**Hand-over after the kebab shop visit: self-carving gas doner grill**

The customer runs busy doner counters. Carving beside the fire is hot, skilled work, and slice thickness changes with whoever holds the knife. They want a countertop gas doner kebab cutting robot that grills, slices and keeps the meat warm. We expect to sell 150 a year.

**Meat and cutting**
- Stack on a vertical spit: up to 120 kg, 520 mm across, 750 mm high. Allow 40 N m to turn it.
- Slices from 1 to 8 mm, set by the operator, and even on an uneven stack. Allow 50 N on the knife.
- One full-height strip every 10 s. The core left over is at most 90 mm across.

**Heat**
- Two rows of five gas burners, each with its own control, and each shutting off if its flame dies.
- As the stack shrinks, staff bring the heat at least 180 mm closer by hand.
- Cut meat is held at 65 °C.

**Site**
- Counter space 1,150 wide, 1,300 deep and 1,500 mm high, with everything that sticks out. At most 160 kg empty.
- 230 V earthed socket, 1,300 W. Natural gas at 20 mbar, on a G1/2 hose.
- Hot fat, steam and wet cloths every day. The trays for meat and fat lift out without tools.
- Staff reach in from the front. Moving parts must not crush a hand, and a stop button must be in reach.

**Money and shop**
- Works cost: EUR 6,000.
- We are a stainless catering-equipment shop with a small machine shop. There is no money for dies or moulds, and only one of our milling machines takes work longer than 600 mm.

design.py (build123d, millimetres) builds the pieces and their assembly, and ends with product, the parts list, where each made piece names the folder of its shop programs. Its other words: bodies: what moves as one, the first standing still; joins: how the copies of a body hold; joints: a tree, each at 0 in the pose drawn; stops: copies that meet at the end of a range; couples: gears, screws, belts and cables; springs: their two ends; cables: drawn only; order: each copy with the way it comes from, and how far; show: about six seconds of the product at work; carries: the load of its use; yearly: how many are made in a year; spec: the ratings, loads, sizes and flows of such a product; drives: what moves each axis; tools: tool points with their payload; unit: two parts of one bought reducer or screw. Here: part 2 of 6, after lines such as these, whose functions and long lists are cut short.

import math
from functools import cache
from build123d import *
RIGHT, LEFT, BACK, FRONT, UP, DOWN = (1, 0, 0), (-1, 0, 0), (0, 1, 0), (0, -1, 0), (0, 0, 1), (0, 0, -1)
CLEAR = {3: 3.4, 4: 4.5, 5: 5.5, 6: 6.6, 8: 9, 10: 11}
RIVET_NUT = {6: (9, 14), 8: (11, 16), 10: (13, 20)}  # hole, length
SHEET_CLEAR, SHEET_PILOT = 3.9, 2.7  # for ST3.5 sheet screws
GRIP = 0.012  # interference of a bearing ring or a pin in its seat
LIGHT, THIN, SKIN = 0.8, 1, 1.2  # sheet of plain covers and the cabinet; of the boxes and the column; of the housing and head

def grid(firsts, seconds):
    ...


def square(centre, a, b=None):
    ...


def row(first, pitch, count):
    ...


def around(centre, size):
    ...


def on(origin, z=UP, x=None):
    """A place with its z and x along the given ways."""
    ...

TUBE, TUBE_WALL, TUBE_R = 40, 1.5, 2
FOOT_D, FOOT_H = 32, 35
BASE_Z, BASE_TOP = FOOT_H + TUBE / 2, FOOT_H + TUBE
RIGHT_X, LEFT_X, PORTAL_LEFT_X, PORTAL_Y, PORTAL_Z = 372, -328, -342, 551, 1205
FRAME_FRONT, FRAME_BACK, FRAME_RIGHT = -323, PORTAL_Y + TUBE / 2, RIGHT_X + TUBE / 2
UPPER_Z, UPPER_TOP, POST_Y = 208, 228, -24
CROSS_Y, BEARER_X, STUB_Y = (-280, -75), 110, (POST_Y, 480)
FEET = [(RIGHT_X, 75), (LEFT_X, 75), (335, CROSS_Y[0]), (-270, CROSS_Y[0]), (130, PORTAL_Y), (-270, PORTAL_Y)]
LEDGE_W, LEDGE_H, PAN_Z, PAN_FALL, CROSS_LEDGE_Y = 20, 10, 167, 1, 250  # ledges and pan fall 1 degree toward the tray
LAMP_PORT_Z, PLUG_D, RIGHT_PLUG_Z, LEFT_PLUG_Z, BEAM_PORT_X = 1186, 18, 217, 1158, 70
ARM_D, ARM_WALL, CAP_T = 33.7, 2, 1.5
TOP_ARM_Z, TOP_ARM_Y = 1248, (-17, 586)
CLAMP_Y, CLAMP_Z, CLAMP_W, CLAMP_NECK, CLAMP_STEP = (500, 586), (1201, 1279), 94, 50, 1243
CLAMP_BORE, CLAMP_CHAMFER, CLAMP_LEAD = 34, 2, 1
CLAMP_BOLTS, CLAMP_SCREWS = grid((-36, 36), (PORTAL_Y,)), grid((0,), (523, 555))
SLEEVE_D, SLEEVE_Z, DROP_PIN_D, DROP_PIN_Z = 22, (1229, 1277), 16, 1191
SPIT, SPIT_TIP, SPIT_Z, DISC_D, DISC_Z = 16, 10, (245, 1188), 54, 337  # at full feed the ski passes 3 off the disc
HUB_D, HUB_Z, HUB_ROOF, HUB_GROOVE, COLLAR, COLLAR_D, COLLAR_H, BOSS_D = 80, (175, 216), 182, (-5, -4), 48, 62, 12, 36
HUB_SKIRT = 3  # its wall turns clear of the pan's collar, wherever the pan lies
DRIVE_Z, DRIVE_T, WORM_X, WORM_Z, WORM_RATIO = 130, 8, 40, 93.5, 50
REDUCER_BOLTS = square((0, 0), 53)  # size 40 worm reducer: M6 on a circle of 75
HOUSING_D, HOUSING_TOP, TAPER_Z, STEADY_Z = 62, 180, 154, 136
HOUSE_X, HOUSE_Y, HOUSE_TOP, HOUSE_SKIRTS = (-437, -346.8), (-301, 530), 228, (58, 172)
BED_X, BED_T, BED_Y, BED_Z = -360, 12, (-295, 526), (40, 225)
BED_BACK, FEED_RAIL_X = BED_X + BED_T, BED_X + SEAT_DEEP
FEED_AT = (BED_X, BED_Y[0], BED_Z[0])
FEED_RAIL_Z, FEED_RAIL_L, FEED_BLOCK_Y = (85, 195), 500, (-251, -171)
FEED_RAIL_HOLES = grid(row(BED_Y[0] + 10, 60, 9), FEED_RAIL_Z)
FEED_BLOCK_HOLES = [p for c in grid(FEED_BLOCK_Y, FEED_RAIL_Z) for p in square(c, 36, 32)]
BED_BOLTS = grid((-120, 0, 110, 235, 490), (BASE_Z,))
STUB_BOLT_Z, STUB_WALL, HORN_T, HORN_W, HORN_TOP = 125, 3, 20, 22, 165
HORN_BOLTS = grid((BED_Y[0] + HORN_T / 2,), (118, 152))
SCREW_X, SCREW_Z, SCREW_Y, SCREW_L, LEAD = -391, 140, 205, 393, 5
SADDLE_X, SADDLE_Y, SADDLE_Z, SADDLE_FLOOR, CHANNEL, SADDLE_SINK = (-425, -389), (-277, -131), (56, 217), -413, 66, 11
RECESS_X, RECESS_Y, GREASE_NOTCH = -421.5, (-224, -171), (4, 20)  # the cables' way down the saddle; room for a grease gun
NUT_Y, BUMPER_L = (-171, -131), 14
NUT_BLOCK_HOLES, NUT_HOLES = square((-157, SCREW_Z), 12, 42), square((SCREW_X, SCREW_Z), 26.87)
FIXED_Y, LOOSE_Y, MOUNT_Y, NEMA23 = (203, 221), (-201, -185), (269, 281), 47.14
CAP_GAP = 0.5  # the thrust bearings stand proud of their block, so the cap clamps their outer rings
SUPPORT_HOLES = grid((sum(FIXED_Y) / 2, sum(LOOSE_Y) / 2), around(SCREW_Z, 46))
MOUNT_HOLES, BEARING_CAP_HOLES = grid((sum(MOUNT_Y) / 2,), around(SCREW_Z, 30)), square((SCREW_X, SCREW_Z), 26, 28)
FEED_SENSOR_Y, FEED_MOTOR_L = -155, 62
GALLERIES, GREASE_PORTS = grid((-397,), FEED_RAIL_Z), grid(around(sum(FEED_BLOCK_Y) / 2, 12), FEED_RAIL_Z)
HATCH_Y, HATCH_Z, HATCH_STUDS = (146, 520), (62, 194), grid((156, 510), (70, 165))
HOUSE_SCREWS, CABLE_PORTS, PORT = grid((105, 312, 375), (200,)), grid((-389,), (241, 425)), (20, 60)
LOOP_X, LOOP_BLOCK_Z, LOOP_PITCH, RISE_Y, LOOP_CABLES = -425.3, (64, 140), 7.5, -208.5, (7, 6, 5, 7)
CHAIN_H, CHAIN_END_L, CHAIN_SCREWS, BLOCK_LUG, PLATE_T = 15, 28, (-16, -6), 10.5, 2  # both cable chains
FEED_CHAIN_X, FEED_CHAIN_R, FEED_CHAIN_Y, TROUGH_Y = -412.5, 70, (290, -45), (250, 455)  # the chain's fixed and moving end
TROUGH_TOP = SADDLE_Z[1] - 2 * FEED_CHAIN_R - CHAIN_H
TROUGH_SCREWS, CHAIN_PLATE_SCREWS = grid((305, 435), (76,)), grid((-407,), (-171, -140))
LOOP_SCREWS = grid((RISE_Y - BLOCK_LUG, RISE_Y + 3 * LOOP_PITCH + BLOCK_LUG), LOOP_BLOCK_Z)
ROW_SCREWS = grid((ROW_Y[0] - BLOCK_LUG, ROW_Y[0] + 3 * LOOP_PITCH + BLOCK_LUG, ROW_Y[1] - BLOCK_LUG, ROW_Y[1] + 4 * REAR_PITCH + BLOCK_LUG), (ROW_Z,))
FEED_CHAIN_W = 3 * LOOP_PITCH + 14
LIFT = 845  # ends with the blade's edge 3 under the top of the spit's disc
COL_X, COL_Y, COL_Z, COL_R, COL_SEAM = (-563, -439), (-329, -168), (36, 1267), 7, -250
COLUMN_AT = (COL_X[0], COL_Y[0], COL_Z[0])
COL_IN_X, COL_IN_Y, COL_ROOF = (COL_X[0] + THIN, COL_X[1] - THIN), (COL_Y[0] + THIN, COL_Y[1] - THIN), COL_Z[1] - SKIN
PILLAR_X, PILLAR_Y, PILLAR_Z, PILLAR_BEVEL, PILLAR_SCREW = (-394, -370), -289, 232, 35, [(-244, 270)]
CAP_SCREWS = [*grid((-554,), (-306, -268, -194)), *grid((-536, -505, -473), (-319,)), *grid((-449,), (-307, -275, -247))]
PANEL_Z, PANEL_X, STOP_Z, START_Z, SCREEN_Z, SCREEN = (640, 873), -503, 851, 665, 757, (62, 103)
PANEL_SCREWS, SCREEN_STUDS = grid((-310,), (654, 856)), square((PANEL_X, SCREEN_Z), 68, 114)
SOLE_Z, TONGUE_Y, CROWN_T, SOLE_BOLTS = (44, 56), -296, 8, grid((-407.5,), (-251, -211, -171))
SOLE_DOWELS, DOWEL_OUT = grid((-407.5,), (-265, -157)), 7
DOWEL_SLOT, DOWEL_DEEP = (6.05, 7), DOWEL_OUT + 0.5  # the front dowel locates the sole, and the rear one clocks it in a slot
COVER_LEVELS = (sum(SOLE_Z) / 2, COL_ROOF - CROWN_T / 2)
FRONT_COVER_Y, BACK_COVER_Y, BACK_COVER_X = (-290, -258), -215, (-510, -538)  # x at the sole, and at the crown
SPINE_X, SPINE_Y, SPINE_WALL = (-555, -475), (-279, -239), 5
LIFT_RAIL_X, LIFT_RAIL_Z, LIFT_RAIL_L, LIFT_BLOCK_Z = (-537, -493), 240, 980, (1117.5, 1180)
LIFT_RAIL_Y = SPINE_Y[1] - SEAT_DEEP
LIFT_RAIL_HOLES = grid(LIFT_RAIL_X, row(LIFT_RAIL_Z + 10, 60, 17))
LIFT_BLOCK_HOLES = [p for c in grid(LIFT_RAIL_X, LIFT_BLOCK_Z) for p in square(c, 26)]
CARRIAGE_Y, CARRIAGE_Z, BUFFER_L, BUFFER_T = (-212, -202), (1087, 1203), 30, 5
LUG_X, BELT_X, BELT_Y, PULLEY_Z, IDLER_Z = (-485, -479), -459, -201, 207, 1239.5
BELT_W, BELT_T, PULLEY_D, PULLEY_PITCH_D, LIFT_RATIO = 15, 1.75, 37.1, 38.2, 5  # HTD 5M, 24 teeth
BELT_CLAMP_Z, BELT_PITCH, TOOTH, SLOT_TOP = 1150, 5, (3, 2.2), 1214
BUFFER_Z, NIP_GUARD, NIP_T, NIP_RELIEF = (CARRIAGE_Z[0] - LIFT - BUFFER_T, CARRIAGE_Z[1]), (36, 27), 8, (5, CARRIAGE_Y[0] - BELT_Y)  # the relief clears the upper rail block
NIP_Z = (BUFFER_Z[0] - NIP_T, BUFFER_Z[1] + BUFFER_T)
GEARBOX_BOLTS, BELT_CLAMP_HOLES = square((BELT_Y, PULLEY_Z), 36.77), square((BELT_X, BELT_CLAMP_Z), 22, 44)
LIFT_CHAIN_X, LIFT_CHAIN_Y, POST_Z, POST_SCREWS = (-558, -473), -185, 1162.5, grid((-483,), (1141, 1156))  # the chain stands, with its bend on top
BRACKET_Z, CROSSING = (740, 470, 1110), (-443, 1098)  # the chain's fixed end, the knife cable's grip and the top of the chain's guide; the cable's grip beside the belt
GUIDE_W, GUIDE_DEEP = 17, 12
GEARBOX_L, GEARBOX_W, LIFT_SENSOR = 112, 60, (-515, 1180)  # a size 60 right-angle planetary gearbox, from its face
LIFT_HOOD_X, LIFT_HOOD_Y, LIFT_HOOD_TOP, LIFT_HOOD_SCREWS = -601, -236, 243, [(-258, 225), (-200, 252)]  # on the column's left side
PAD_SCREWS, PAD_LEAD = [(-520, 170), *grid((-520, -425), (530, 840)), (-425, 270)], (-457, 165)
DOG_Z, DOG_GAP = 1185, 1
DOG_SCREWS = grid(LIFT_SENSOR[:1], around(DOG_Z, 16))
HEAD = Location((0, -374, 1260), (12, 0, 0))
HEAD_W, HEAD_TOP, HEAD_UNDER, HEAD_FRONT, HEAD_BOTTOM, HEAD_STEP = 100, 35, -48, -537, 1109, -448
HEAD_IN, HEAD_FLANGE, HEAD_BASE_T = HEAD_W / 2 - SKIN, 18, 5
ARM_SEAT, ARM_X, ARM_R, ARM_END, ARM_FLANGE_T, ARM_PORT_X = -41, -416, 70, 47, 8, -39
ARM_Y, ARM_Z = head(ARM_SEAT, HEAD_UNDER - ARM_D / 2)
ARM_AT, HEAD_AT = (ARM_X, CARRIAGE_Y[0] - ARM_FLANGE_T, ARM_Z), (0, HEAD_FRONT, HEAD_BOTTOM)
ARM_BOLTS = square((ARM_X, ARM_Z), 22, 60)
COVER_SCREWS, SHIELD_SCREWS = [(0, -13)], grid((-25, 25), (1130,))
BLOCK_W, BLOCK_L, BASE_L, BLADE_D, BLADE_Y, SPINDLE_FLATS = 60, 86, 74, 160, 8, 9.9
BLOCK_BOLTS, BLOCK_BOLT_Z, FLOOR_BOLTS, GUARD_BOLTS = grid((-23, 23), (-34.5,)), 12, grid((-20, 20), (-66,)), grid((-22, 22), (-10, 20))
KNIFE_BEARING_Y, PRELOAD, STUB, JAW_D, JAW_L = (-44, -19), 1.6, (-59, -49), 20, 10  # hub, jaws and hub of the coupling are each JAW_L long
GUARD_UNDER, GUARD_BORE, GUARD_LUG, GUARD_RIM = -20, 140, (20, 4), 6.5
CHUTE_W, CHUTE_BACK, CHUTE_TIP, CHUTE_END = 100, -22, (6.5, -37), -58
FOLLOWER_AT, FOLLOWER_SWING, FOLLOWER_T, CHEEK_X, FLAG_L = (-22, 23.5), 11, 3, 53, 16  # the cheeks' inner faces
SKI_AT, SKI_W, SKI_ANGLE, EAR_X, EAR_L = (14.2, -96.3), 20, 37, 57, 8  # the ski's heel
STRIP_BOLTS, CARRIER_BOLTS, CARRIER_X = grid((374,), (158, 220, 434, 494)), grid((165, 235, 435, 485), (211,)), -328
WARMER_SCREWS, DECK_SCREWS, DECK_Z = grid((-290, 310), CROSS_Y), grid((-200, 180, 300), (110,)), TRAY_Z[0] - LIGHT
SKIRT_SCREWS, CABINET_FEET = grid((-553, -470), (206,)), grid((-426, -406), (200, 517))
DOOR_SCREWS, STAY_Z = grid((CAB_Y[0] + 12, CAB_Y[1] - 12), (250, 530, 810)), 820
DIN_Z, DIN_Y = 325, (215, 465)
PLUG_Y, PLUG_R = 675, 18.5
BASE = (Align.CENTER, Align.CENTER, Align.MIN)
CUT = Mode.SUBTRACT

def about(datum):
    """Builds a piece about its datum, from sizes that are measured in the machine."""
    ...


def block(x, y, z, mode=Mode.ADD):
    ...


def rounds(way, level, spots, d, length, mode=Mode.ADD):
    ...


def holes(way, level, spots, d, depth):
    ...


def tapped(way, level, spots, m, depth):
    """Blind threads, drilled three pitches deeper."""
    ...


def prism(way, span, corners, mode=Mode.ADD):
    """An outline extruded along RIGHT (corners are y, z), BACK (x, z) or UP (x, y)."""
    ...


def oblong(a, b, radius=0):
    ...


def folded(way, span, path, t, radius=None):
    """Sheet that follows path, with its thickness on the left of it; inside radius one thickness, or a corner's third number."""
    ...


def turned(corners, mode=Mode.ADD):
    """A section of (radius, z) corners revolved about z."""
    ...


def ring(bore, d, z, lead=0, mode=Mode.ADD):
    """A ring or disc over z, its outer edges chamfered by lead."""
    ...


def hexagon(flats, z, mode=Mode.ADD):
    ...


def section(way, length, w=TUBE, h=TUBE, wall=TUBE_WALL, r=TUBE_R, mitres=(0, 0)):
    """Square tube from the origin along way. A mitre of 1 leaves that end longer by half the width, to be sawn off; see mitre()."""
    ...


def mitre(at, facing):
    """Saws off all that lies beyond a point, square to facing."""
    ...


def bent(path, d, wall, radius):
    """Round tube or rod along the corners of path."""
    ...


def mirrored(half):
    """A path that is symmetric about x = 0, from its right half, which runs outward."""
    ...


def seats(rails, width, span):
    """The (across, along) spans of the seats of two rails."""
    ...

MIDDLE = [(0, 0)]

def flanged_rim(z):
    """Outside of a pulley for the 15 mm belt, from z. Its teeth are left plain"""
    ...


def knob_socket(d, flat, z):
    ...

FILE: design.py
@cache
def make_dial():
    with BuildPart() as p:
        turned([(0, 9), (22, 9), (22, 2), (25, 2), (25, 6), (15, 14), (13.5, 33, 1.5), (10, 33), (10, 32.4), (0, 32.4)])
        with Locations((0, 0, 14)), PolarLocations(26.5, 6):
            Cylinder(14, 20, align=BASE, mode=CUT)
        block(around(0, 1), (19, 25), (5.5, 14), CUT)  # pointer
        knob_socket(6, 1.6, (9, 22))
    return p.part


@cache
def make_limiter():
    with BuildPart() as p:
        prism(UP, (0, 1), oblong(around(0, 32), around(0, 9), 4))
        ring(0, 16, (0, 12))
        holes(UP, 0, grid((-12, 12), (0,)), SHEET_CLEAR, 1)
    return p.part


@cache
def make_module(length, width, height):
    """A supply or a driver: a case on two lugs, with a row of plugs along the end toward -x."""
    with BuildPart() as p:
        block(around(0, length + 24), around(0, 20), (0, 2))
        block((12 - length / 2, length / 2), around(0, width), (0, height))
        block((-length / 2, 12 - length / 2), around(0, width), (0, height - 8))
        for x in row(22 - length / 2, 10, int(length - 30) // 10):
            block(around(x, 4), around(0, width - 10), (height - 2, height), CUT)
        holes(UP, 0, grid(around(0, length + 13), (0,)), SHEET_CLEAR, 2)
    return p.part


@cache
def make_din_rail():
    """EN 60715, 35 x 7.5."""
    with BuildPart() as p:
        half = [(12.5, 1), (12.5, 7.5), (17.5, 7.5), (17.5, 6.5), (13.5, 6.5), (13.5, 0)]
        prism(BACK, around(0, DIN_Y[1] - DIN_Y[0]), half + [(-x, z) for x, z in half[::-1]])
        holes(UP, 0, grid((0,), around(0, DIN_Y[1] - DIN_Y[0] - 16)), SHEET_CLEAR, 1)
    return p.part


@cache
def make_din_unit(width, height):
    with BuildPart() as p:
        latch = [(15.5, 7.5), (15.5, 24), (17.5, 24), (17.5, 6.5), (16.9, 6.5), (18, 4), (19, 4), (19, 24), (21, 24), (21, 4)]
        half = [*latch, (42, 4), (42, height - 16), (22, height - 16), (22, height)]
        prism(BACK, around(0, width), half + [(-x, z) for x, z in half[::-1]])
    return p.part


@cache
def make_mains_plug():
    """CEE 7/7, its pins along z."""
    with BuildPart() as p:
        turned([(0, 0), (6, 0), (8, 22), (16, 34), (PLUG_R, 48), (PLUG_R, 66, 1), (0, 66)])
        rounds(UP, 66, grid((-9.5, 9.5), (0,)), 4.8, 19)
    return p.part


@cache
def make_cable_block(sizes, stand, pitch=LOOP_PITCH):
    """A block that grips a row of cables along z; it is screwed down on y = 0 by a lug, or by two for several cables. Its slits are left out"""
    last = pitch * (len(sizes) - 1)
    lugs = [-BLOCK_LUG, last + BLOCK_LUG][:len(sizes)]
    with BuildPart() as p:
        block((-6.5, last + 6.5), (0, stand + 4.6), around(0, 8))
        for x in lugs:
            block(around(x, 8), (0, 4), around(0, 8))
        holes(BACK, 0, grid(lugs, (0,)), CLEAR[3], 4)
        for k, d in enumerate(sizes):
            holes(UP, -4, [(pitch * k, stand)], d, 8)
    return p.part


@cache
def make_chain_end(count):
    """The end link of a cable chain, screwed down on y = 0, with the comb to which the cables are tied; the chain leaves it along z."""
    span = LOOP_PITCH * (count - 1)
    width = max(span + 14, 16)
    with BuildPart() as p:
        block(around(0, width), (0, CHAIN_H), (-CHAIN_END_L, 0))
        block(around(0, width - 4), (2.5, CHAIN_H), (6 - CHAIN_END_L, 0), CUT)
        holes(BACK, 0, grid((0,), CHAIN_SCREWS), CLEAR[3], 2.5)
        holes(UP, -CHAIN_END_L, grid(row(-span / 2, LOOP_PITCH, count), (CHAIN_H / 2,)), 7, 6)
    return p.part


@cache
def make_arm_socket():
    with BuildPart() as p:
        turned([(0, 0), (4, 0), (4, -8), (10, -8), (10, 0), (11.5, 0), (11.5, 3), (8, 3), (8, 14), (0, 14)])
    return p.part


@cache
def make_arm_plug():
    """Its cable leaves along x."""
    with BuildPart() as p:
        turned([(8, 4), (10, 4), (10, 26, 3), (0, 26), (0, 14), (8, 14)])
        rounds(RIGHT, 8.5, [(0, 17.5)], 12, 13.5)
    return p.part


@cache
def make_port_grommet():
    with BuildPart() as p:
        for grow, z, mode in ((1.5, (-SKIN - 1.5, -SKIN), Mode.ADD), (0, (-SKIN, THIN), Mode.ADD), (1.5, (THIN, THIN + 1.5), Mode.ADD), (-1.5, (-5, 5), CUT)):
            prism(UP, z, oblong(around(0, PORT[0] + 2 * grow), around(0, PORT[1] + 2 * grow), 5 + grow), mode)
    return p.part


@cache
def make_gland():
    with BuildPart() as p:
        hexagon(19, (0, 3.5))
        turned([(4.5, -8), (8, -8), (8, 0), (7.6, 0), (7.6, 5.5), (10.6, 5.5), (10.6, 20), (7.6, 25), (4.5, 25)])
        holes(UP, -8, MIDDLE, 9, 33)
    return p.part


# ---------------------------------------------------------------- frame: TIG-welded tube
RIGHT_RAIL_AT, LEFT_RAIL_AT = (RIGHT_X, FRAME_FRONT, BASE_Z), (LEFT_X, BED_Y[0] + HORN_T, BASE_Z)
CROSS_AT = [(LEFT_X + TUBE / 2, y, BASE_Z) for y in CROSS_Y]
REAR_CROSS_AT, BEAM_AT = (PORTAL_LEFT_X - TUBE / 2, PORTAL_Y, BASE_Z), (PORTAL_LEFT_X, PORTAL_Y, PORTAL_Z)
UPPER_RAIL_AT = (RIGHT_X, POST_Y, UPPER_Z)
PORTAL_FRONT, INNER_RIGHT = PORTAL_Y - TUBE / 2, RIGHT_X - TUBE / 2
PAN, LEDGE_X = Location((0, 0, PAN_Z), (PAN_FALL, 0, 0)), (PORTAL_LEFT_X + (TUBE + LEDGE_W) / 2, INNER_RIGHT - LEDGE_W / 2)


def foot_holes(spots):
    holes(UP, FOOT_H, spots, RIVET_NUT[10][0], TUBE_WALL)


@cache
def make_right_rail():
    with BuildPart() as p:
        section(BACK, FRAME_BACK - FRAME_FRONT)
        with about(RIGHT_RAIL_AT):
            foot_holes(FEET[:1])
    return p.part


@cache
def make_left_rail():
    with BuildPart() as p:
        section(BACK, PORTAL_FRONT - LEFT_RAIL_AT[1])
        with about(LEFT_RAIL_AT):
            foot_holes(FEET[1:2])
            holes(RIGHT, BED_BACK, BED_BOLTS, RIVET_NUT[8][0], TUBE_WALL)
    return p.part


def cross_tube(k, feet):
    with BuildPart() as p:
        section(RIGHT, INNER_RIGHT - CROSS_AT[k][0])
        with about(CROSS_AT[k]):
            holes(DOWN, BASE_TOP, WARMER_SCREWS[k::2], SHEET_PILOT, TUBE_WALL)
            if feet:
                foot_holes(feet)
    return p.part


@cache
def make_front_cross_tube():
    return cross_tube(0, FEET[2:4])


@cache
def make_middle_cross_tube():
    return cross_tube(1, [])


@cache
def make_rear_cross_tube():
    with BuildPart() as p:
        section(RIGHT, INNER_RIGHT - REAR_CROSS_AT[0])
        with about(REAR_CROSS_AT):
            foot_holes(FEET[4:])
    return p.part


@cache
def make_bearer():
    with BuildPart() as p:
        section(BACK, PORTAL_FRONT - CROSS_Y[1] - TUBE / 2)
    return p.part


@cache
def make_drive_post():
    with BuildPart() as p:
        section(UP, DRIVE_Z - BASE_TOP)
    return p.part


def bed_post_top(y):
    fall = math.radians(PAN_FALL)
    return PAN_Z - (LEDGE_H + CAP_T) / math.cos(fall) + y * math.tan(fall)


def bed_post(y):
    """Its top is sawn to the fall of the ledge; a cap shuts it against fat and water, and the ledge lies on the cap."""
    height = bed_post_top(y) - BASE_TOP
    with BuildPart() as p:
        section(UP, height, wall=STUB_WALL, r=STUB_WALL, mitres=(0, 1))
        mitre((0, 0, height), Plane(PAN).z_dir)
        holes(RIGHT, -TUBE / 2, [(0, STUB_BOLT_Z - BASE_TOP)], RIVET_NUT[8][0], STUB_WALL)
    return p.part


@cache
def make_front_bed_post():
    return bed_post(STUB_Y[0])


@cache
def make_rear_bed_post():
    return bed_post(STUB_Y[1])


@cache
def make_bed_horn():  # closes the left rail, and takes the column's tipping moment from the front of the bed
    x0, x1 = BED_BACK, BED_BACK + TUBE
    with BuildPart() as p, about(FEED_AT):
        prism(BACK, (BED_Y[0], BED_Y[0] + HORN_T), [(x0, FOOT_H, 2), (x1, FOOT_H, 2), (x1, BASE_TOP, 2), (x0 + HORN_W, BASE_TOP, 8), (x0 + HORN_W, HORN_TOP, 4), (x0, HORN_TOP, 2)])
        holes(RIGHT, x0, HORN_BOLTS, 8, HORN_W)
    return p.part


@cache
def make_front_post():
    with BuildPart() as p:
        section(UP, UPPER_Z - BASE_TOP, mitres=(0, 1))
        mitre((0, 0, UPPER_Z - BASE_TOP), (0, 1, 1))
    return p.part


@cache
def make_upper_rail():
    with BuildPart() as p:
        section(BACK, PORTAL_FRONT - POST_Y, mitres=(1, 0))
        mitre((0, 0, 0), (0, -1, -1))
        with about(UPPER_RAIL_AT):
            holes(DOWN, UPPER_TOP, STRIP_BOLTS, RIVET_NUT[6][0], TUBE_WALL)
    return p.part


@cache
def make_right_post():
    port = (0, LAMP_PORT_Z - BASE_TOP)
    with BuildPart() as p:
        section(UP, PORTAL_Z - BASE_TOP, mitres=(0, 1))
        mitre((0, 0, PORTAL_Z - BASE_TOP), (-1, 0, 1))
        holes(LEFT, TUBE / 2, [port], 20, TUBE_WALL)
        holes(LEFT, TUBE / 2, square(port, 20, 45), 5, TUBE_WALL)
        holes(LEFT, TUBE / 2, [(0, RIGHT_PLUG_Z - BASE_TOP)], PLUG_D, TUBE_WALL)
    return p.part


@cache
def make_left_post():
    with BuildPart() as p:
        section(UP, PORTAL_Z - BASE_TOP, mitres=(0, 1))
        mitre((0, 0, PORTAL_Z - BASE_TOP), (1, 0, 1))
        holes(LEFT, TUBE / 2, [(0, LEFT_PLUG_Z - BASE_TOP)], PLUG_D, TUBE_WALL)
        holes(RIGHT, -TUBE / 2, [(0, STAY_Z - BASE_TOP)], RIVET_NUT[6][0], TUBE_WALL)  # for the cabinet
    return p.part


@cache
def make_portal_beam():
    length = RIGHT_X - PORTAL_LEFT_X
    with BuildPart() as p:
        section(RIGHT, length, mitres=(1, 1))
        mitre((0, 0, 0), (-1, 0, -1))
        mitre((length, 0, 0), (1, 0, -1))
        with about(BEAM_AT):
            holes(DOWN, PORTAL_Z + TUBE / 2, [*CLAMP_BOLTS, (BEAM_PORT_X, PORTAL_Y)], RIVET_NUT[8][0], TUBE_WALL)
    return p.part


@cache
def make_pan_ledge():
    with BuildPart() as p:
        section(BACK, FRAME_BACK - POST_Y + TUBE / 2, LEDGE_W, LEDGE_H)
    return p.part


@cache
def make_cross_ledge():  # carries the middle of the pan
    with BuildPart() as p:
        section(RIGHT, LEDGE_X[1] - LEDGE_X[0] - LEDGE_W, LEDGE_W, LEDGE_H)
    return p.part


@cache
def make_tube_cap():
    size = TUBE - 2 * TUBE_WALL - 0.2
    with BuildPart() as p:
        prism(UP, (0, CAP_T), oblong(around(0, size), around(0, size), 1))
    return p.part


@cache
def make_drive_plate():
    end, neck = BEARER_X + TUBE / 2 + 6, TUBE / 2 + 6
    half = [(50, -49, 6), (BEARER_X - TUBE / 2, -neck, 6), (end, -neck, 6), (end, neck, 6), (BEARER_X - TUBE / 2, neck, 6), (50, 49, 6)]
    with BuildPart() as p:
        prism(UP, (0, DRIVE_T), half + [(-x, -y, r) for x, y, r in half])
        holes(UP, 0, MIDDLE, 50.3, DRIVE_T)
        holes(UP, 0, REDUCER_BOLTS, CLEAR[6], DRIVE_T)
    return p.part


# ---------------------------------------------------------------- top arm
CLAMP_AT = (0, PORTAL_Y, TOP_ARM_Z)


@cache
def make_top_clamp():
    x = CLAMP_W / 2
    half = [(x, CLAMP_Z[0]), (x, CLAMP_STEP - CLAMP_CHAMFER), (x - CLAMP_CHAMFER, CLAMP_STEP), (CLAMP_NECK / 2, CLAMP_STEP, 2), (CLAMP_NECK / 2, CLAMP_Z[1], 10)]
    with BuildPart() as p, about(CLAMP_AT):
        prism(BACK, CLAMP_Y, half + [(-c[0], *c[1:]) for c in half[::-1]])
        chamfer([edge for face in p.faces().filter_by(Axis.Y) for edge in face.edges()], CLAMP_CHAMFER)
        block(around(0, CLAMP_W), around(PORTAL_Y, TUBE + 0.4), (CLAMP_Z[0], PORTAL_Z + TUBE / 2), CUT)
        holes(BACK, CLAMP_Y[0], [(0, TOP_ARM_Z)], CLAMP_BORE, CLAMP_Y[1] - CLAMP_Y[0])
        chamfer([edge for face in p.faces().filter_by(Axis.Y) for wire in face.inner_wires() for edge in wire.edges()], CLAMP_LEAD)
        holes(DOWN, CLAMP_STEP, CLAMP_BOLTS, CLEAR[8], 20)
        holes(DOWN, CLAMP_Z[1], CLAMP_SCREWS, 8, 20)
    return p.part


@cache
def make_top_arm():
    with BuildPart() as p:
        rounds(BACK, TOP_ARM_Y[0], MIDDLE, ARM_D, TOP_ARM_Y[1] - TOP_ARM_Y[0])
        holes(BACK, TOP_ARM_Y[0], MIDDLE, ARM_D - 2 * ARM_WALL, TOP_ARM_Y[1] - TOP_ARM_Y[0])
        holes(DOWN, ARM_D / 2, MIDDLE, SLEEVE_D, ARM_D)
    return p.part


@cache
def make_arm_cap():
    with BuildPart() as p:
        Cylinder(ARM_D / 2, CAP_T, align=BASE)
    return p.part


@cache
def make_pin_sleeve():
    with BuildPart() as p:
        ring(DROP_PIN_D, SLEEVE_D - 0.1, (0, SLEEVE_Z[1] - SLEEVE_Z[0]), 0.5)
    return p.part


@cache
def make_drop_pin():
    r, neck = DROP_PIN_D / 2 - 0.1, SLEEVE_Z[1] - DROP_PIN_Z
    with BuildPart() as p:
        turned([(6, 0), (r - 0.5, 0), (r, 0.5), (r, neck), (15, neck), (15, neck + 5), (14, neck + 6), (0, neck + 6), (0, 22), (6, 22)])
    return p.part


# ---------------------------------------------------------------- spit
SHAFT_Z, NOTCH_W = 2 * WORM_Z - DRIVE_Z - 3, 20  # the shaft ends 1 past the reducer's hollow shaft, which floats on the key
SQUARE, SQUARE_D, SQUARE_TOP = 17, 21.5, 194  # the hub lifts off this square, and the pan over it
SPIGOT_D, SPIGOT_L, SPIGOT_CONE, SOCKET_LEAD = 16, 20, (7, 4), 3  # the cone centres the collar 11 before the pins touch it
DRIVE_PINS, DRIVE_PIN_D, DRIVE_PIN_DEEP, DRIVE_PIN_OUT, PIN_SINK = [(-14, -14), (14, 14)], 8, 13, 9, 11
SHAFT_KEY = (9, 93, 50)  # shaft radius, middle, length


@cache
def make_bearing_housing():
    seat, r, upper, lower = DRIVE_Z + DRIVE_T, HOUSING_D / 2, (47 - GRIP) / 2, (42 - GRIP) / 2
    with BuildPart() as p, about((0, 0, seat)):
        turned([(21.5, seat - 5), (24.5, seat - 5), (25, seat - 4.5), (25, seat), (46, seat), (46, seat + 8), (r, seat + 8), (r, HOUSING_TOP - 1), (r - 1, HOUSING_TOP),
                (24, HOUSING_TOP), (upper, HOUSING_TOP - 0.5), (upper, TAPER_Z), (19, TAPER_Z), (19, STEADY_Z + 12), (lower, STEADY_Z + 12), (lower, seat - 4.5)])
        holes(UP, seat, REDUCER_BOLTS, CLEAR[6], 8)
    return p.part


@cache
def make_spit_shaft():
    shoulder, seat, corner, (r, z, length) = TAPER_Z + 15.25, (20 + GRIP) / 2, SQUARE_D / 2, SHAFT_KEY
    with BuildPart() as p, about((0, 0, SHAFT_Z)):
        turned([(0, SHAFT_Z), (8.5, SHAFT_Z), (8.99, SHAFT_Z + 0.5), (8.99, STEADY_Z - 4), (9.5, STEADY_Z - 4), (seat, STEADY_Z - 3), (seat, shoulder), (12, shoulder), (12.5, shoulder + 1),
                (12.5, HUB_ROOF), (corner, HUB_ROOF), (corner, SQUARE_TOP - 1.5), (corner - 1.5, SQUARE_TOP), (0, SQUARE_TOP)])
        with PolarLocations(SQUARE / 2, 4):
            block((0, 5), around(0, SQUARE_D), (HUB_ROOF, SQUARE_TOP), CUT)
        tapped(UP, SHAFT_Z, MIDDLE, 6, 16)
        prism(RIGHT, (r - 3.5, r + 1), oblong(around(0, 6), around(z, length), 3), CUT)
    return p.part


@cache
def make_spit_hub():
    r, (z0, z1), pilot, (rise, taper), socket = HUB_D / 2, HUB_Z, SPIGOT_D / 2, SPIGOT_CONE, SQUARE + 0.2
    with BuildPart() as p, about((0, 0, z1)):
        turned([(r - HUB_SKIRT, z0), (r - 1, z0), (r, z0 + 1), (r, z1 - 1.5), (r - 1.5, z1), (pilot, z1), (pilot, z1 + SPIGOT_L - rise), (pilot - taper, z1 + SPIGOT_L), (0, z1 + SPIGOT_L), (0, HUB_ROOF), (r - HUB_SKIRT, HUB_ROOF)])
        ring(HUB_D - 1, HUB_D + 1, [z1 + z for z in HUB_GROOVE], mode=CUT)
        prism(UP, (HUB_ROOF, SQUARE_TOP + 0.5), oblong(around(0, socket), around(0, socket), 2), CUT)
        for side in (-1, 1):
            prism(UP, (z1 - 11, z1), oblong(around(0, NOTCH_W), (side * (r - 5), side * (r + 3)), 2.5), CUT)  # spanner notches
        for d, depth in ((DRIVE_PIN_D, DRIVE_PIN_DEEP), (DRIVE_PIN_D - 0.2, DRIVE_PIN_DEEP + 1.2)):
            holes(DOWN, z1, DRIVE_PINS, d, depth)
    return p.part


@cache
def make_drive_pin():
    r, length = (DRIVE_PIN_D + GRIP) / 2, DRIVE_PIN_DEEP + DRIVE_PIN_OUT
    with BuildPart() as p:
        turned([(0, 0), (r - 0.5, 0), (r, 0.5), (r, length, 3.5), (0, length)])
    return p.part


@cache
def make_spit_collar():  # it is set down on the hub's cone, and turned until it drops on the pins
    height, bore, hole = SPIT_Z[0] - HUB_Z[1], SPIGOT_D / 2 + 0.1, DRIVE_PIN_D + 0.5
    with BuildPart() as p:
        turned([(bore + SOCKET_LEAD, 0), (COLLAR_D / 2, 0), (COLLAR_D / 2, COLLAR_H), (BOSS_D / 2, COLLAR_H), (BOSS_D / 2, height - 1), (BOSS_D / 2 - 1, height),
                (0, height), (0, SPIGOT_L + 1), (bore, SPIGOT_L + 1), (bore, SOCKET_LEAD)])
        block(around(0, COLLAR), around(0, COLLAR), (0, height), Mode.INTERSECT)
        holes(UP, 0, DRIVE_PINS, hole, DRIVE_PIN_OUT + 1)
        with Locations(*DRIVE_PINS):
            Cone(PIN_SINK / 2, hole / 2, (PIN_SINK - hole) / 2, align=BASE, mode=CUT)
    return p.part


@cache
def make_spit_bar():
    length = SPIT_Z[1] - SPIT_Z[0]
    with BuildPart() as p:
        Box(SPIT, SPIT, length, align=BASE)
        turned([(0, length), (SPIT_TIP / 2 - 0.05, length), (SPIT_TIP / 2 - 0.05, length + 16), (SPIT_TIP / 2 - 2, length + 19), (0, length + 19)])
    return p.part

@cache
def make_spit_disc():
    with BuildPart() as p:
        Cylinder(DISC_D / 2, 5, align=BASE)
        Box(SPIT + 0.2, SPIT + 0.2, 5, align=BASE, mode=CUT)
    return p.part


# ---------------------------------------------------------------- feed axis
SCREW_AT, SCREW_AXIS = (SCREW_X, SCREW_Y, SCREW_Z), [(SCREW_X, SCREW_Z)]
SADDLE_AT = (SADDLE_X[1], SADDLE_Y[0], SADDLE_Z[0])
SADDLE_RECESSES = [(RECESS_Y, SADDLE_Z), ((RECESS_Y[0], SADDLE_Y[1]), (SCREW_Z + CHANNEL / 2, SADDLE_Z[1]))]
FEED_SENSOR_HOLES = grid((FEED_SENSOR_Y - 12, FEED_SENSOR_Y + 4), (SCREW_Z,))
FEED_SEATS = seats(FEED_RAIL_Z, 20, (BED_Y[0], BED_Y[0] + FEED_RAIL_L))


@cache
def make_feed_bed(milled=True):
    x = (BED_X, BED_BACK)
    with BuildPart() as p, about(FEED_AT):
        prism(RIGHT, x, oblong(BED_Y, BED_Z, 4))
        for y, height in (((-110, -50), 66), ((10, 190), 66), ((300, 456), 96)):
            prism(RIGHT, x, oblong(y, around(SCREW_Z, height), 12), CUT)
        for z, y in FEED_SEATS * milled:
            prism(RIGHT, (BED_X, FEED_RAIL_X), oblong(y, z, 8), CUT)
        holes(RIGHT, BED_X, BED_BOLTS + HORN_BOLTS + grid(STUB_Y, (STUB_BOLT_Z,)), CLEAR[8], BED_T)
        holes(RIGHT, BED_X, SUPPORT_HOLES + MOUNT_HOLES, CLEAR[5], BED_T)
        for spots, m in ((FEED_RAIL_HOLES, 5), (HOUSE_SCREWS + TROUGH_SCREWS, 4), (CARRIER_BOLTS, 6), (FEED_SENSOR_HOLES + ROW_SCREWS, 3)):
            holes(RIGHT, BED_X, spots, m, BED_T)
    return p.part


@cache
def make_saddle():
    with BuildPart() as p, about(SADDLE_AT):
        block(SADDLE_X, SADDLE_Y, SADDLE_Z)
        block((SADDLE_FLOOR, SADDLE_X[1]), SADDLE_Y, around(SCREW_Z, CHANNEL), CUT)
        for y, z in SADDLE_RECESSES:
            block((SADDLE_X[0], RECESS_X), y, z, CUT)
        prism(RIGHT, SADDLE_X, oblong(around(SADDLE_Y[1], 2 * GREASE_NOTCH[0]), around(SCREW_Z, GREASE_NOTCH[1]), GREASE_NOTCH[0]), CUT)
        holes(RIGHT, SADDLE_X[0], FEED_BLOCK_HOLES + NUT_BLOCK_HOLES, CLEAR[5], SADDLE_X[1] - SADDLE_X[0])
        holes(RIGHT, SADDLE_X[0], FEED_BLOCK_HOLES, 10, SADDLE_SINK)
        tapped(UP, SADDLE_Z[0], SOLE_BOLTS, 8, 21)
        for d, depth in ((6, DOWEL_DEEP), (5.8, DOWEL_DEEP + 1.2)):
            holes(UP, SADDLE_Z[0], SOLE_DOWELS[:1], d, depth)
        prism(UP, (SADDLE_Z[0], SADDLE_Z[0] + DOWEL_DEEP), oblong(*map(around, SOLE_DOWELS[1], DOWEL_SLOT), DOWEL_SLOT[0] / 2), CUT)
        tapped(RIGHT, RECESS_X, LOOP_SCREWS, 3, 7)
        tapped(DOWN, SADDLE_Z[1], CHAIN_PLATE_SCREWS, 4, 9.5)
        for d, depth in ((10, 9), (8.5, 90)):  # each gallery greases two rail blocks
            holes(FRONT, SADDLE_Y[1], GALLERIES, d, depth)
        holes(LEFT, SADDLE_X[1], GREASE_PORTS, 3, SADDLE_X[1] - GALLERIES[0][0])
    return p.part


@cache
def make_chain_trough():
    under = TROUGH_TOP - PLATE_T
    with BuildPart() as p, about(FEED_AT):
        folded(BACK, TROUGH_Y, [(FEED_CHAIN_X - FEED_CHAIN_W / 2, under), (BED_X, under), (BED_X, 84)], PLATE_T)
        holes(LEFT, BED_X, TROUGH_SCREWS, CLEAR[4], PLATE_T)
        holes(UP, under, [(FEED_CHAIN_X, FEED_CHAIN_Y[0] + y) for y in CHAIN_SCREWS], 3, PLATE_T)
    return p.part


@cache
def make_chain_plate():
    with BuildPart() as p, about(SADDLE_AT):
        prism(UP, (SADDLE_Z[1], SADDLE_Z[1] + PLATE_T), oblong(around(FEED_CHAIN_X, FEED_CHAIN_W), (-180, FEED_CHAIN_Y[1]), 4))
        holes(UP, SADDLE_Z[1], CHAIN_PLATE_SCREWS, CLEAR[4], PLATE_T)
        holes(UP, SADDLE_Z[1], [(FEED_CHAIN_X, FEED_CHAIN_Y[1] + y) for y in CHAIN_SCREWS], 3, PLATE_T)
    return p.part


@cache
def make_nut_block():
    with BuildPart() as p, about(SCREW_AT):
        block(around(SCREW_X, 2 * (SCREW_X - SADDLE_FLOOR)), NUT_Y, around(SCREW_Z, 54))
        holes(BACK, NUT_Y[0], SCREW_AXIS, 28.1, NUT_Y[1] - NUT_Y[0])
        tapped(FRONT, NUT_Y[1], NUT_HOLES, 5, 12)
        tapped(RIGHT, SADDLE_FLOOR, NUT_BLOCK_HOLES, 5, 12)
    return p.part


def screw_support(y, seat, depth, bolts):
    block((SCREW_X - 19, BED_X), y, around(SCREW_Z, 60))
    holes(BACK, y[0], SCREW_AXIS, 22, y[1] - y[0])
    holes(FRONT if depth > 0 else BACK, y[depth > 0], SCREW_AXIS, seat, abs(depth))
    tapped(LEFT, BED_X, bolts, 5, 10)


@cache
def make_fixed_support():  # two 7001 bearings
    face = FIXED_Y[1] - CAP_GAP
    with BuildPart() as p, about(SCREW_AT):
        screw_support((FIXED_Y[0], face), 28, face - SCREW_Y, SUPPORT_HOLES[:2])
        tapped(FRONT, face, BEARING_CAP_HOLES, 4, 9.5)
    return p.part


@cache
def make_loose_support():  # a 6000 bearing floats in it, 1 off the seat's floor
    with BuildPart() as p, about(SCREW_AT):
        screw_support(LOOSE_Y, 26, -14, SUPPORT_HOLES[2:])
    return p.part


@cache
def make_bearing_cap():
    with BuildPart() as p:
        prism(UP, (0, 4), oblong(around(0, 38), around(0, 42), 4))
        holes(UP, 0, MIDDLE, 23, 4)
        holes(UP, 0, square((0, 0), 26, 28), CLEAR[4], 4)
    return p.part


@cache
def make_motor_mount():  # NEMA 23 face
    with BuildPart() as p, about(SCREW_AT):
        block(around(SCREW_X, 2 * (BED_X - SCREW_X)), MOUNT_Y, around(SCREW_Z, 62))
        holes(BACK, MOUNT_Y[0], SCREW_AXIS, 38.15, 12)
        holes(BACK, MOUNT_Y[0], square(SCREW_AXIS[0], NEMA23), 4, 12)
        tapped(LEFT, BED_X, MOUNT_HOLES, 5, 10)
    return p.part


@cache
def make_housing_cover():
    (x0, x1), top = HOUSE_X, HOUSE_TOP
    with BuildPart() as p, about(FEED_AT):
        folded(BACK, (HOUSE_Y[0] + SKIN, HOUSE_Y[1] - SKIN), [(x1, HOUSE_SKIRTS[1]), (x1, top), (x0, top), (x0, HOUSE_SKIRTS[0])], SKIN)
        holes(LEFT, x1, HOUSE_SCREWS, CLEAR[4], SKIN)
        holes(LEFT, x1, CARRIER_BOLTS, CLEAR[6], SKIN)
        holes(DOWN, top, CABINET_FEET, SHEET_PILOT, SKIN)
        prism(RIGHT, (x0, x0 + SKIN), oblong((HATCH_Y[0] + 20, HATCH_Y[1] - 20), (HATCH_Z[0] + 12, HATCH_Z[1] - 4), 8), CUT)
        for port in CABLE_PORTS:
            prism(UP, (top - SKIN, top), oblong(*map(around, port, PORT), 5), CUT)
    return p.part


@cache
def make_feed_hatch():  # gives way to motor and coupling, and at full feed to the three grease nipples
    with BuildPart() as p, about(FEED_AT):
        prism(RIGHT, (HOUSE_X[0] - SKIN, HOUSE_X[0]), oblong(HATCH_Y, HATCH_Z, 6))
        holes(LEFT, HOUSE_X[0], HATCH_STUDS, 6, SKIN)  # clear of the studs' flanges
    return p.part


@cache
def make_housing_front():
    (x0, x1), y, ear, low = HOUSE_X, HOUSE_Y[0], -399, (24, 55)
    with BuildPart() as p, about(FEED_AT):
        prism(BACK, (y, y + SKIN), [(x0, low[0]), (ear - 2 * SKIN, low[0]), (ear - 2 * SKIN, 57), (x1, 57), (x1, HOUSE_TOP, 2.4), (x0, HOUSE_TOP, 2.4)])
        folded(UP, low, [(ear - 10, y), (ear, y), (ear, y + 22)], SKIN)
        block((x0 + 2, x0 + 23), (y, y + SKIN), around(sum(SOLE_Z) / 2, 14), CUT)
        holes(LEFT, ear, [(y + 12, 40)], 6, SKIN)
    return p.part


@cache
def make_housing_end():
    with BuildPart() as p, about(FEED_AT):
        prism(BACK, (HOUSE_Y[1] - SKIN, HOUSE_Y[1]), oblong((HOUSE_X[0], BED_BACK - 0.5), (HOUSE_SKIRTS[0], HOUSE_TOP), 2.4))
    return p.part


# ---------------------------------------------------------------- column
SPINE_AT = (sum(SPINE_X) / 2, sum(SPINE_Y) / 2, SOLE_Z[1])
CROWN_Z = (COL_ROOF - CROWN_T, COL_ROOF)
LIFT_SENSOR_HOLES = grid(LIFT_SENSOR[:1], (LIFT_SENSOR[1] - 12, LIFT_SENSOR[1] + 4))
SENSOR_PORT_Z = (1135, 600)
BELT_IN, BELT_GROOVES = BELT_Y - PULLEY_D / 2, row(-5.5 * BELT_PITCH, BELT_PITCH, 12)
LIFT_SEATS = seats(LIFT_RAIL_X, 15, (LIFT_RAIL_Z, LIFT_RAIL_Z + LIFT_RAIL_L))
CARRIAGE_AT = (ARM_X, CARRIAGE_Y[0], ARM_Z)
LEFT_COVER_SCREWS, REAR_COVER_SCREWS = [*grid(FRONT_COVER_Y, COVER_LEVELS), (BACK_COVER_Y, COVER_LEVELS[1])], list(zip(BACK_COVER_X, COVER_LEVELS))
HOOD_FOOT_SCREW = (FRONT_COVER_Y[1], COVER_LEVELS[0])


def cover_threads(k):
    """In the sole (0) or in the crown (1)."""
    tapped(RIGHT, COL_IN_X[0], [spot for spot in LEFT_COVER_SCREWS if spot[1] == COVER_LEVELS[k]], 4, 9)
    tapped(FRONT, COL_IN_Y[1], [REAR_COVER_SCREWS[k]], 4, 9)


@cache
def make_column_sole():  # its tongue passes under the housing's skirt
    (x0, x1), (y0, y1), root = COL_IN_X, COL_IN_Y, RECESS_X
    with BuildPart() as p, about(COLUMN_AT):
        prism(UP, SOLE_Z, [(x0, y0, 8), (x1, y0, 8), (x1, TONGUE_Y), (-403, TONGUE_Y, 4), (-403, -276), (SADDLE_X[1], -276, 4), (SADDLE_X[1], -150, 4), (root, -150, 4), (root, -213, 4), (-494, -213, 4), (-494, y1, 2),
                           (-525, y1, 2), (-525, LIFT_HOOD_Y + 2, 4), (x0, LIFT_HOOD_Y + 2, 2)])
        holes(UP, SOLE_Z[0], SOLE_BOLTS, CLEAR[8], 12)
        holes(UP, SOLE_Z[0], SOLE_DOWELS, 6, 12)
        holes(UP, SOLE_Z[0], [SPINE_AT[:2]], 16, 12)  # drains the spine
        prism(UP, SOLE_Z, oblong((-545, -460), (-318, -293), 8), CUT)
        cover_threads(0)
    return p.part


@cache
def make_cable_shoe():  # covers the cables where they pass under the housing's skirt
    with BuildPart() as p, about(COLUMN_AT):
        folded(BACK, (-216, -172), [(-498, SOLE_Z[0]), (-498, 30), (-417, 30), (-417, SOLE_Z[0])], PLATE_T)
    return p.part


@cache
def make_column_crown():
    (x0, x1), (y0, y1) = COL_IN_X, COL_IN_Y
    with BuildPart() as p, about(COLUMN_AT):
        prism(UP, CROWN_Z, [(x0, y0, 8), (x1, y0, 8), (x1, -234, 3), (-526, -234, 6), (-526, y1, 3), (x0, y1, 2)])
        prism(UP, CROWN_Z, oblong((-535, -465), (-308, -288), 8), CUT)
        holes(DOWN, COL_ROOF, CAP_SCREWS, 4, CROWN_T)
        cover_threads(1)
    return p.part


@cache
def make_spine():
    with BuildPart() as p:
        section(UP, CROWN_Z[0] - SOLE_Z[1], SPINE_X[1] - SPINE_X[0], SPINE_Y[1] - SPINE_Y[0], SPINE_WALL, SPINE_WALL)
        with about(SPINE_AT):
            for x, z in LIFT_SEATS:
                prism(BACK, (LIFT_RAIL_Y, SPINE_Y[1]), oblong(x, z, 8), CUT)
            holes(FRONT, SPINE_Y[1], LIFT_RAIL_HOLES, 4, SPINE_WALL)
            holes(FRONT, SPINE_Y[1], LIFT_SENSOR_HOLES, 3, SPINE_WALL)
            holes(FRONT, SPINE_Y[1], [(LIFT_SENSOR[0], SENSOR_PORT_Z[0])], 12, SPINE_WALL)
            holes(BACK, SPINE_Y[0], [(LIFT_SENSOR[0], SENSOR_PORT_Z[1])], 12, SPINE_WALL)
    return p.part


@cache
def make_gearbox_lug():
    with BuildPart() as p:
        top = BUFFER_Z[0] - PULLEY_Z
        prism(RIGHT, (0, 6), [(SPINE_Y[1] - BELT_Y, -top), (30, -top, 6), (30, top, 6), (SPINE_Y[1] - BELT_Y, top)])
        holes(RIGHT, 0, MIDDLE, 40.3, 6)
        holes(RIGHT, 0, square((0, 0), 36.77), CLEAR[5], 6)
    return p.part


@cache
def make_idler_lug():  # the slot sets the belt's tension, and the foot takes the nip guard
    with BuildPart() as p:
        foot, heel = NIP_Z[1] - IDLER_Z, NIP_RELIEF[1]
        under = foot + NIP_T
        prism(RIGHT, (0, 6), [(SPINE_Y[1] - BELT_Y, under), (heel, under, 1.5), (heel, foot), (20, foot, 4), (20, 17, 4), (SPINE_Y[1] - BELT_Y, 17)])
        prism(RIGHT, (0, 6), oblong(around(0, 10.4), around(0, 15), 5.2), CUT)
    return p.part


@cache
def make_nip_guard():  # fills the room between the belt's runs at each pulley, and is the buffer's seat
    reach, (y0, y1), (x, y) = NIP_GUARD[0], around(0, NIP_GUARD[1]), NIP_RELIEF
    with BuildPart() as p:
        prism(UP, (0, NIP_T), [(0, y), (x, y, 1), (x, y0, 1), (reach, y0, 2), (reach, y1, 2), (0, y1)])
    return p.part


@cache
def make_lift_buffer():  # 70 Shore A
    with BuildPart() as p:
        Box(BUFFER_L, CARRIAGE_Y[1] - CARRIAGE_Y[0], BUFFER_T, align=BASE)
    return p.part


@cache
def make_idler():  # 24 teeth like the drive pulley, on two 6000 bearings
    seat = (26 - GRIP) / 2
    with BuildPart() as p:
        turned([(13.3, -10), *flanged_rim(-10), (13.3, 10), (seat, 9.7), (seat, 2), (11.5, 2), (11.5, -2), (seat, -2), (seat, -9.7)])
    return p.part


@cache
def make_carriage():
    (z0, z1), x0, x1 = CARRIAGE_Z, LIFT_RAIL_X[0] - 18, ARM_X + 20
    with BuildPart() as p, about(CARRIAGE_AT):
        prism(BACK, CARRIAGE_Y, [(x0, z0, 4), (-430, z0, 6), (x1, ARM_Z - 45, 6), (x1, ARM_Z + 40, 4), (ARM_X - 21, ARM_Z + 40, 4), (ARM_X - 21, z1, 3), (x0, z1, 4)])
        holes(BACK, CARRIAGE_Y[0], LIFT_BLOCK_HOLES + BELT_CLAMP_HOLES + DOG_SCREWS, CLEAR[4], 10)
        holes(BACK, CARRIAGE_Y[0], POST_SCREWS, 4, 10)
        holes(BACK, CARRIAGE_Y[0], [(CROSSING[0], CROSSING[1] + BLOCK_LUG)], 3, 10)
        holes(BACK, CARRIAGE_Y[0], ARM_BOLTS, 6, 10)
        holes(BACK, CARRIAGE_Y[0], [(ARM_X, ARM_Z)], 24, 10)
    return p.part


@cache
def make_home_dog():  # passes 1 over the lift's home switch
    with BuildPart() as p, about(CARRIAGE_AT):
        prism(RIGHT, around(LIFT_SENSOR[0], 8), oblong((SPINE_Y[1] + 8 + DOG_GAP, CARRIAGE_Y[0]), around(DOG_Z, 30), 1))
        tapped(FRONT, CARRIAGE_Y[0], DOG_SCREWS, 4, 11.5)
    return p.part


@cache
def make_chain_post():
    x, y = LIFT_CHAIN_X[1] + PLATE_T, CARRIAGE_Y[1]
    with BuildPart() as p, about(CARRIAGE_AT):
        folded(UP, (POST_Z - CHAIN_END_L, POST_Z), [(x - 19, y), (x, y), (x, LIFT_CHAIN_Y + 8)], PLATE_T)
        holes(BACK, y, POST_SCREWS, CLEAR[4], PLATE_T)
        holes(LEFT, x, [(LIFT_CHAIN_Y, POST_Z + z) for z in CHAIN_SCREWS], 3, PLATE_T)
    return p.part


@cache
def make_chain_bracket():  # takes the chain's fixed end, a cable block or the top of the chain's guide
    x, y = LIFT_CHAIN_X[0] - PLATE_T, SPINE_Y[0] - PLATE_T
    with BuildPart() as p, about((*SPINE_AT[:2], 0)):
        folded(UP, (-CHAIN_END_L, 0), [(x, LIFT_CHAIN_Y + BLOCK_LUG + 4), (x, y), (x + 26, y)], PLATE_T)
        holes(RIGHT, x, [*grid((LIFT_CHAIN_Y,), CHAIN_SCREWS), (LIFT_CHAIN_Y + BLOCK_LUG, -CHAIN_END_L / 2)], 3, PLATE_T)
    return p.part


@cache
def make_chain_guide():  # the standing chain rises in this channel
    (y0, y1), x = around(0, GUIDE_W + 2 * THIN), -THIN
    with BuildPart() as p:
        folded(UP, (0, BRACKET_Z[2] - CHAIN_END_L - BRACKET_Z[0]), [(GUIDE_DEEP, y1), (x, y1), (x, y0), (GUIDE_DEEP, y0)], THIN)
    return p.part


def belt_plate(thickness, hole):
    with BuildPart() as p:
        prism(BACK, (0, thickness), oblong(around(0, 32), around(0, 64), 3))
        holes(BACK, 0, square((0, 0), 22, 44), hole, thickness)
    return p.part


@cache
def make_belt_block():  # its grooves take six teeth of each of the belt's ends
    with BuildPart() as p:
        add(belt_plate(CARRIAGE_Y[0] - BELT_IN, CLEAR[4]))
        for z in BELT_GROOVES:
            block(around(0, 40), (0, TOOTH[1]), around(z, TOOTH[0]), CUT)
    return p.part


@cache
def make_belt_clamp():
    return belt_plate(6, 4)


@cache
def make_column_front():
    (x0, x1), (y0, y1) = COL_X, COL_Y
    with BuildPart() as p, about(COLUMN_AT):
        folded(UP, (COL_Z[0], COL_ROOF), [(x0, COL_SEAM), (x0, y0), (x1, y0), (x1, y1 - THIN - 0.3)], THIN, COL_R)
        block((x1 - 2, x1), (CARRIAGE_Y[0] - 3, y1), (CARRIAGE_Z[0] - LIFT - 6, SLOT_TOP), CUT)  # way of the carriage
        block((x1 - 2, x1), (TONGUE_Y - 2, y1), (COL_Z[0], HOUSE_SKIRTS[0] + 4), CUT)
        prism(BACK, (y0, y0 + THIN), oblong(around(PANEL_X, 86), (PANEL_Z[0] + 8, PANEL_Z[1] - 3), 5), CUT)
        holes(RIGHT, x0, grid(FRONT_COVER_Y, COVER_LEVELS), CLEAR[4], THIN)
        holes(RIGHT, x0, PANEL_SCREWS, SHEET_PILOT, x1 - x0)
        holes(RIGHT, x0, LIFT_HOOD_SCREWS[:1], SHEET_PILOT, THIN)
    return p.part


@cache
def make_column_back():
    (x0, x1), y1, (p0, p1) = COL_X, COL_Y[1], PILLAR_X
    with BuildPart() as p, about(COLUMN_AT):
        folded(UP, (COL_Z[0], COL_ROOF), [(p0, PILLAR_Y + 14), (p0, PILLAR_Y), (p1, PILLAR_Y), (p1, y1 - PILLAR_BEVEL), (p1 - PILLAR_BEVEL, y1), (x0, y1), (x0, COL_SEAM + 0.4)], THIN)
        block((x1, p1), (PILLAR_Y, y1), (COL_Z[0], PILLAR_Z), CUT)
        block((x0, x0 + 3 * THIN), (COL_SEAM, y1), (COL_Z[0], LIFT_HOOD_TOP - 2), CUT)  # way of the lift's gearbox and motor
        holes(RIGHT, x0, LEFT_COVER_SCREWS[-1:], CLEAR[4], THIN)
        holes(RIGHT, x0, LIFT_HOOD_SCREWS[1:], SHEET_PILOT, THIN)
        holes(FRONT, y1, REAR_COVER_SCREWS + PAD_SCREWS, CLEAR[4], THIN)
        holes(FRONT, y1, [PAD_LEAD], 8, THIN)
        holes(LEFT, p1, PILLAR_SCREW, SHEET_CLEAR, THIN)
    return p.part


@cache
def make_lift_hood():  # covers what the lift's gearbox and motor stand out of the column
    x0, x1, y0, y1, top = LIFT_HOOD_X, COL_X[0] - LIGHT, LIFT_HOOD_Y, COL_Y[1], LIFT_HOOD_TOP
    with BuildPart() as p, about(COLUMN_AT):
        folded(UP, (COL_Z[0], top - 3 * LIGHT), [(COL_X[0] + 2 * THIN, y1), (x0, y1), (x0, y0), (x1, y0), (x1, FRONT_COVER_Y[1] - 7)], LIGHT)
        folded(BACK, (y0 + 3 * LIGHT, y1 - 3 * LIGHT), [(x0 + LIGHT, top - 10), (x0 + LIGHT, top - LIGHT), (COL_X[0], top - LIGHT), (COL_X[0], top + 16)], LIGHT)
        holes(RIGHT, x1, LIFT_HOOD_SCREWS, SHEET_CLEAR, LIGHT)
        holes(RIGHT, x1, [HOOD_FOOT_SCREW], CLEAR[4], LIGHT)
    return p.part


@cache
def make_pillar_floor():
    x = PILLAR_X[1] - THIN
    with BuildPart() as p, about(COLUMN_AT):
        folded(BACK, (PILLAR_Y + 4, COL_Y[1] - PILLAR_BEVEL - 2), [(PILLAR_X[0] + 2, PILLAR_Z), (x, PILLAR_Z), (x, PILLAR_SCREW[0][1] + 8)], THIN)
        holes(LEFT, x, PILLAR_SCREW, SHEET_PILOT, THIN)
    return p.part


@cache
def make_column_cap():  # welded on the column's back, whose pillar it holds to the crown
    (x0, x1), (y0, y1), p1 = COL_X, COL_Y, PILLAR_X[1]
    with BuildPart() as p, about(COLUMN_AT):
        prism(UP, (COL_ROOF, COL_Z[1]), [(x0, y0, COL_R + THIN), (x1, y0, COL_R + THIN), (x1, PILLAR_Y), (p1, PILLAR_Y, 2), (p1, y1 - PILLAR_BEVEL, 2), (p1 - PILLAR_BEVEL, y1, 2), (x0, y1, 2)])
        holes(UP, COL_ROOF, CAP_SCREWS, CLEAR[4], SKIN)
    return p.part


PANEL_Y = COL_Y[0] - SKIN


@cache
def make_control_panel():
    x0, x1 = COL_X[0] - SKIN, COL_X[1] + SKIN
    with BuildPart() as p, about(COLUMN_AT):
        folded(UP, PANEL_Z, [(x0, -300), (x0, PANEL_Y), (x1, PANEL_Y), (x1, -300)], SKIN, COL_R + THIN)
        block(around(PANEL_X, SCREEN[0]), (PANEL_Y, COL_Y[0]), around(SCREEN_Z, SCREEN[1]), CUT)
        holes(BACK, PANEL_Y, [(PANEL_X, STOP_Z)], 22.3, SKIN)  # IEC 60947-5-1
        holes(BACK, PANEL_Y, [(PANEL_X, START_Z)], 16.2, SKIN)
        holes(RIGHT, x0, PANEL_SCREWS, SHEET_CLEAR, x1 - x0)
    return p.part


# ---------------------------------------------------------------- arm and head
ARM_PATH = [(0, 0, 0), (0, ARM_Y - ARM_AT[1], 0), (ARM_END - ARM_X, ARM_Y - ARM_AT[1], 0)]
SPINDLE = HEAD * on((0, 0, 0), BACK)
BLOCK_UNDER = HEAD_UNDER + HEAD_BASE_T
BASE_FRONT, BUSH_L = CHUTE_BACK - LIGHT, 10
SENSOR_HOLES = grid(around(FOLLOWER_AT[0], 9), (FOLLOWER_AT[1] - 15,))
CHUTE_ROOM = ((CHUTE_BACK - 2, 0), (HEAD_UNDER, GUARD_UNDER))


@cache
def make_knife_arm():
    with BuildPart() as p:
        bent(ARM_PATH, ARM_D, ARM_WALL, ARM_R)
        with about(ARM_AT), Locations(HEAD):
            holes(DOWN, HEAD_UNDER, [(ARM_PORT_X, ARM_SEAT)], 16, ARM_D / 2)  # the cable leaves here
    return p.part


@cache
def make_arm_flange():
    with BuildPart() as p:
        prism(BACK, (0, ARM_FLANGE_T), oblong(around(0, 40), around(0, 80), 4))
        holes(BACK, 0, MIDDLE, 20, ARM_FLANGE_T)  # M20 x 1.5
        holes(BACK, 0, square((0, 0), 22, 60), CLEAR[6], ARM_FLANGE_T)
    return p.part


@cache
def make_head_base():  # its two ears stop the follower's cheeks
    z, side, neck = (HEAD_UNDER, BLOCK_UNDER), HEAD_IN - 0.2, BASE_FRONT - EAR_L
    with BuildPart() as p:
        prism(UP, z, mirrored([(side, -BASE_L, 2), (side, neck), (EAR_X, neck, 2), (EAR_X, BASE_FRONT)]))
        prism(UP, z, oblong((-HEAD_W, ARM_PORT_X + 9), (ARM_SEAT - 9.5, neck), 6), CUT)
        holes(UP, HEAD_UNDER, FLOOR_BOLTS, CLEAR[6], HEAD_BASE_T)
        holes(UP, HEAD_UNDER, BLOCK_BOLTS, 6, HEAD_BASE_T)
    return p.part


@cache
def make_chute():  # takes the slice off the blade's back, turns it over and lets it fall before the arm
    top = GUARD_UNDER - 1
    with BuildPart() as p:
        folded(RIGHT, around(0, CHUTE_W), [(CHUTE_BACK, CHUTE_END), (CHUTE_BACK, top, 12), (-1, top, 10), CHUTE_TIP], LIGHT)
    return p.part


@cache
def make_spindle_block():
    with BuildPart() as p:
        block(around(0, BLOCK_W), (-BLOCK_L, 0), (BLOCK_UNDER, HEAD_TOP - SKIN))
        block(around(0, BLOCK_W), *CHUTE_ROOM, CUT)
        holes(BACK, -BLOCK_L, MIDDLE, 38.15, 2.5)  # the motor's pilot
        holes(BACK, -BLOCK_L, MIDDLE, 32, BLOCK_L + KNIFE_BEARING_Y[1] + 9)  # 6002 bearings
        holes(FRONT, 0, MIDDLE, 28, 7)  # lip seal
        holes(FRONT, 0, MIDDLE, 25, 12)
        tapped(BACK, -BLOCK_L, square((0, 0), NEMA23), 4, 10)
        tapped(FRONT, 0, GUARD_BOLTS, 4, 8.5)
        tapped(UP, BLOCK_UNDER, FLOOR_BOLTS, 6, 12)
        holes(UP, BLOCK_UNDER, BLOCK_BOLTS, CLEAR[6], BLOCK_BOLT_Z - BLOCK_UNDER)
        holes(UP, BLOCK_BOLT_Z, BLOCK_BOLTS, 11, HEAD_TOP)
        tapped(DOWN, HEAD_TOP - SKIN, COVER_SCREWS, 4, 8)
        holes(RIGHT, -BLOCK_W / 2, [FOLLOWER_AT], 10, BLOCK_W)  # the follower's bushes
        tapped(LEFT, BLOCK_W / 2, SENSOR_HOLES, 3, 7)
    return p.part
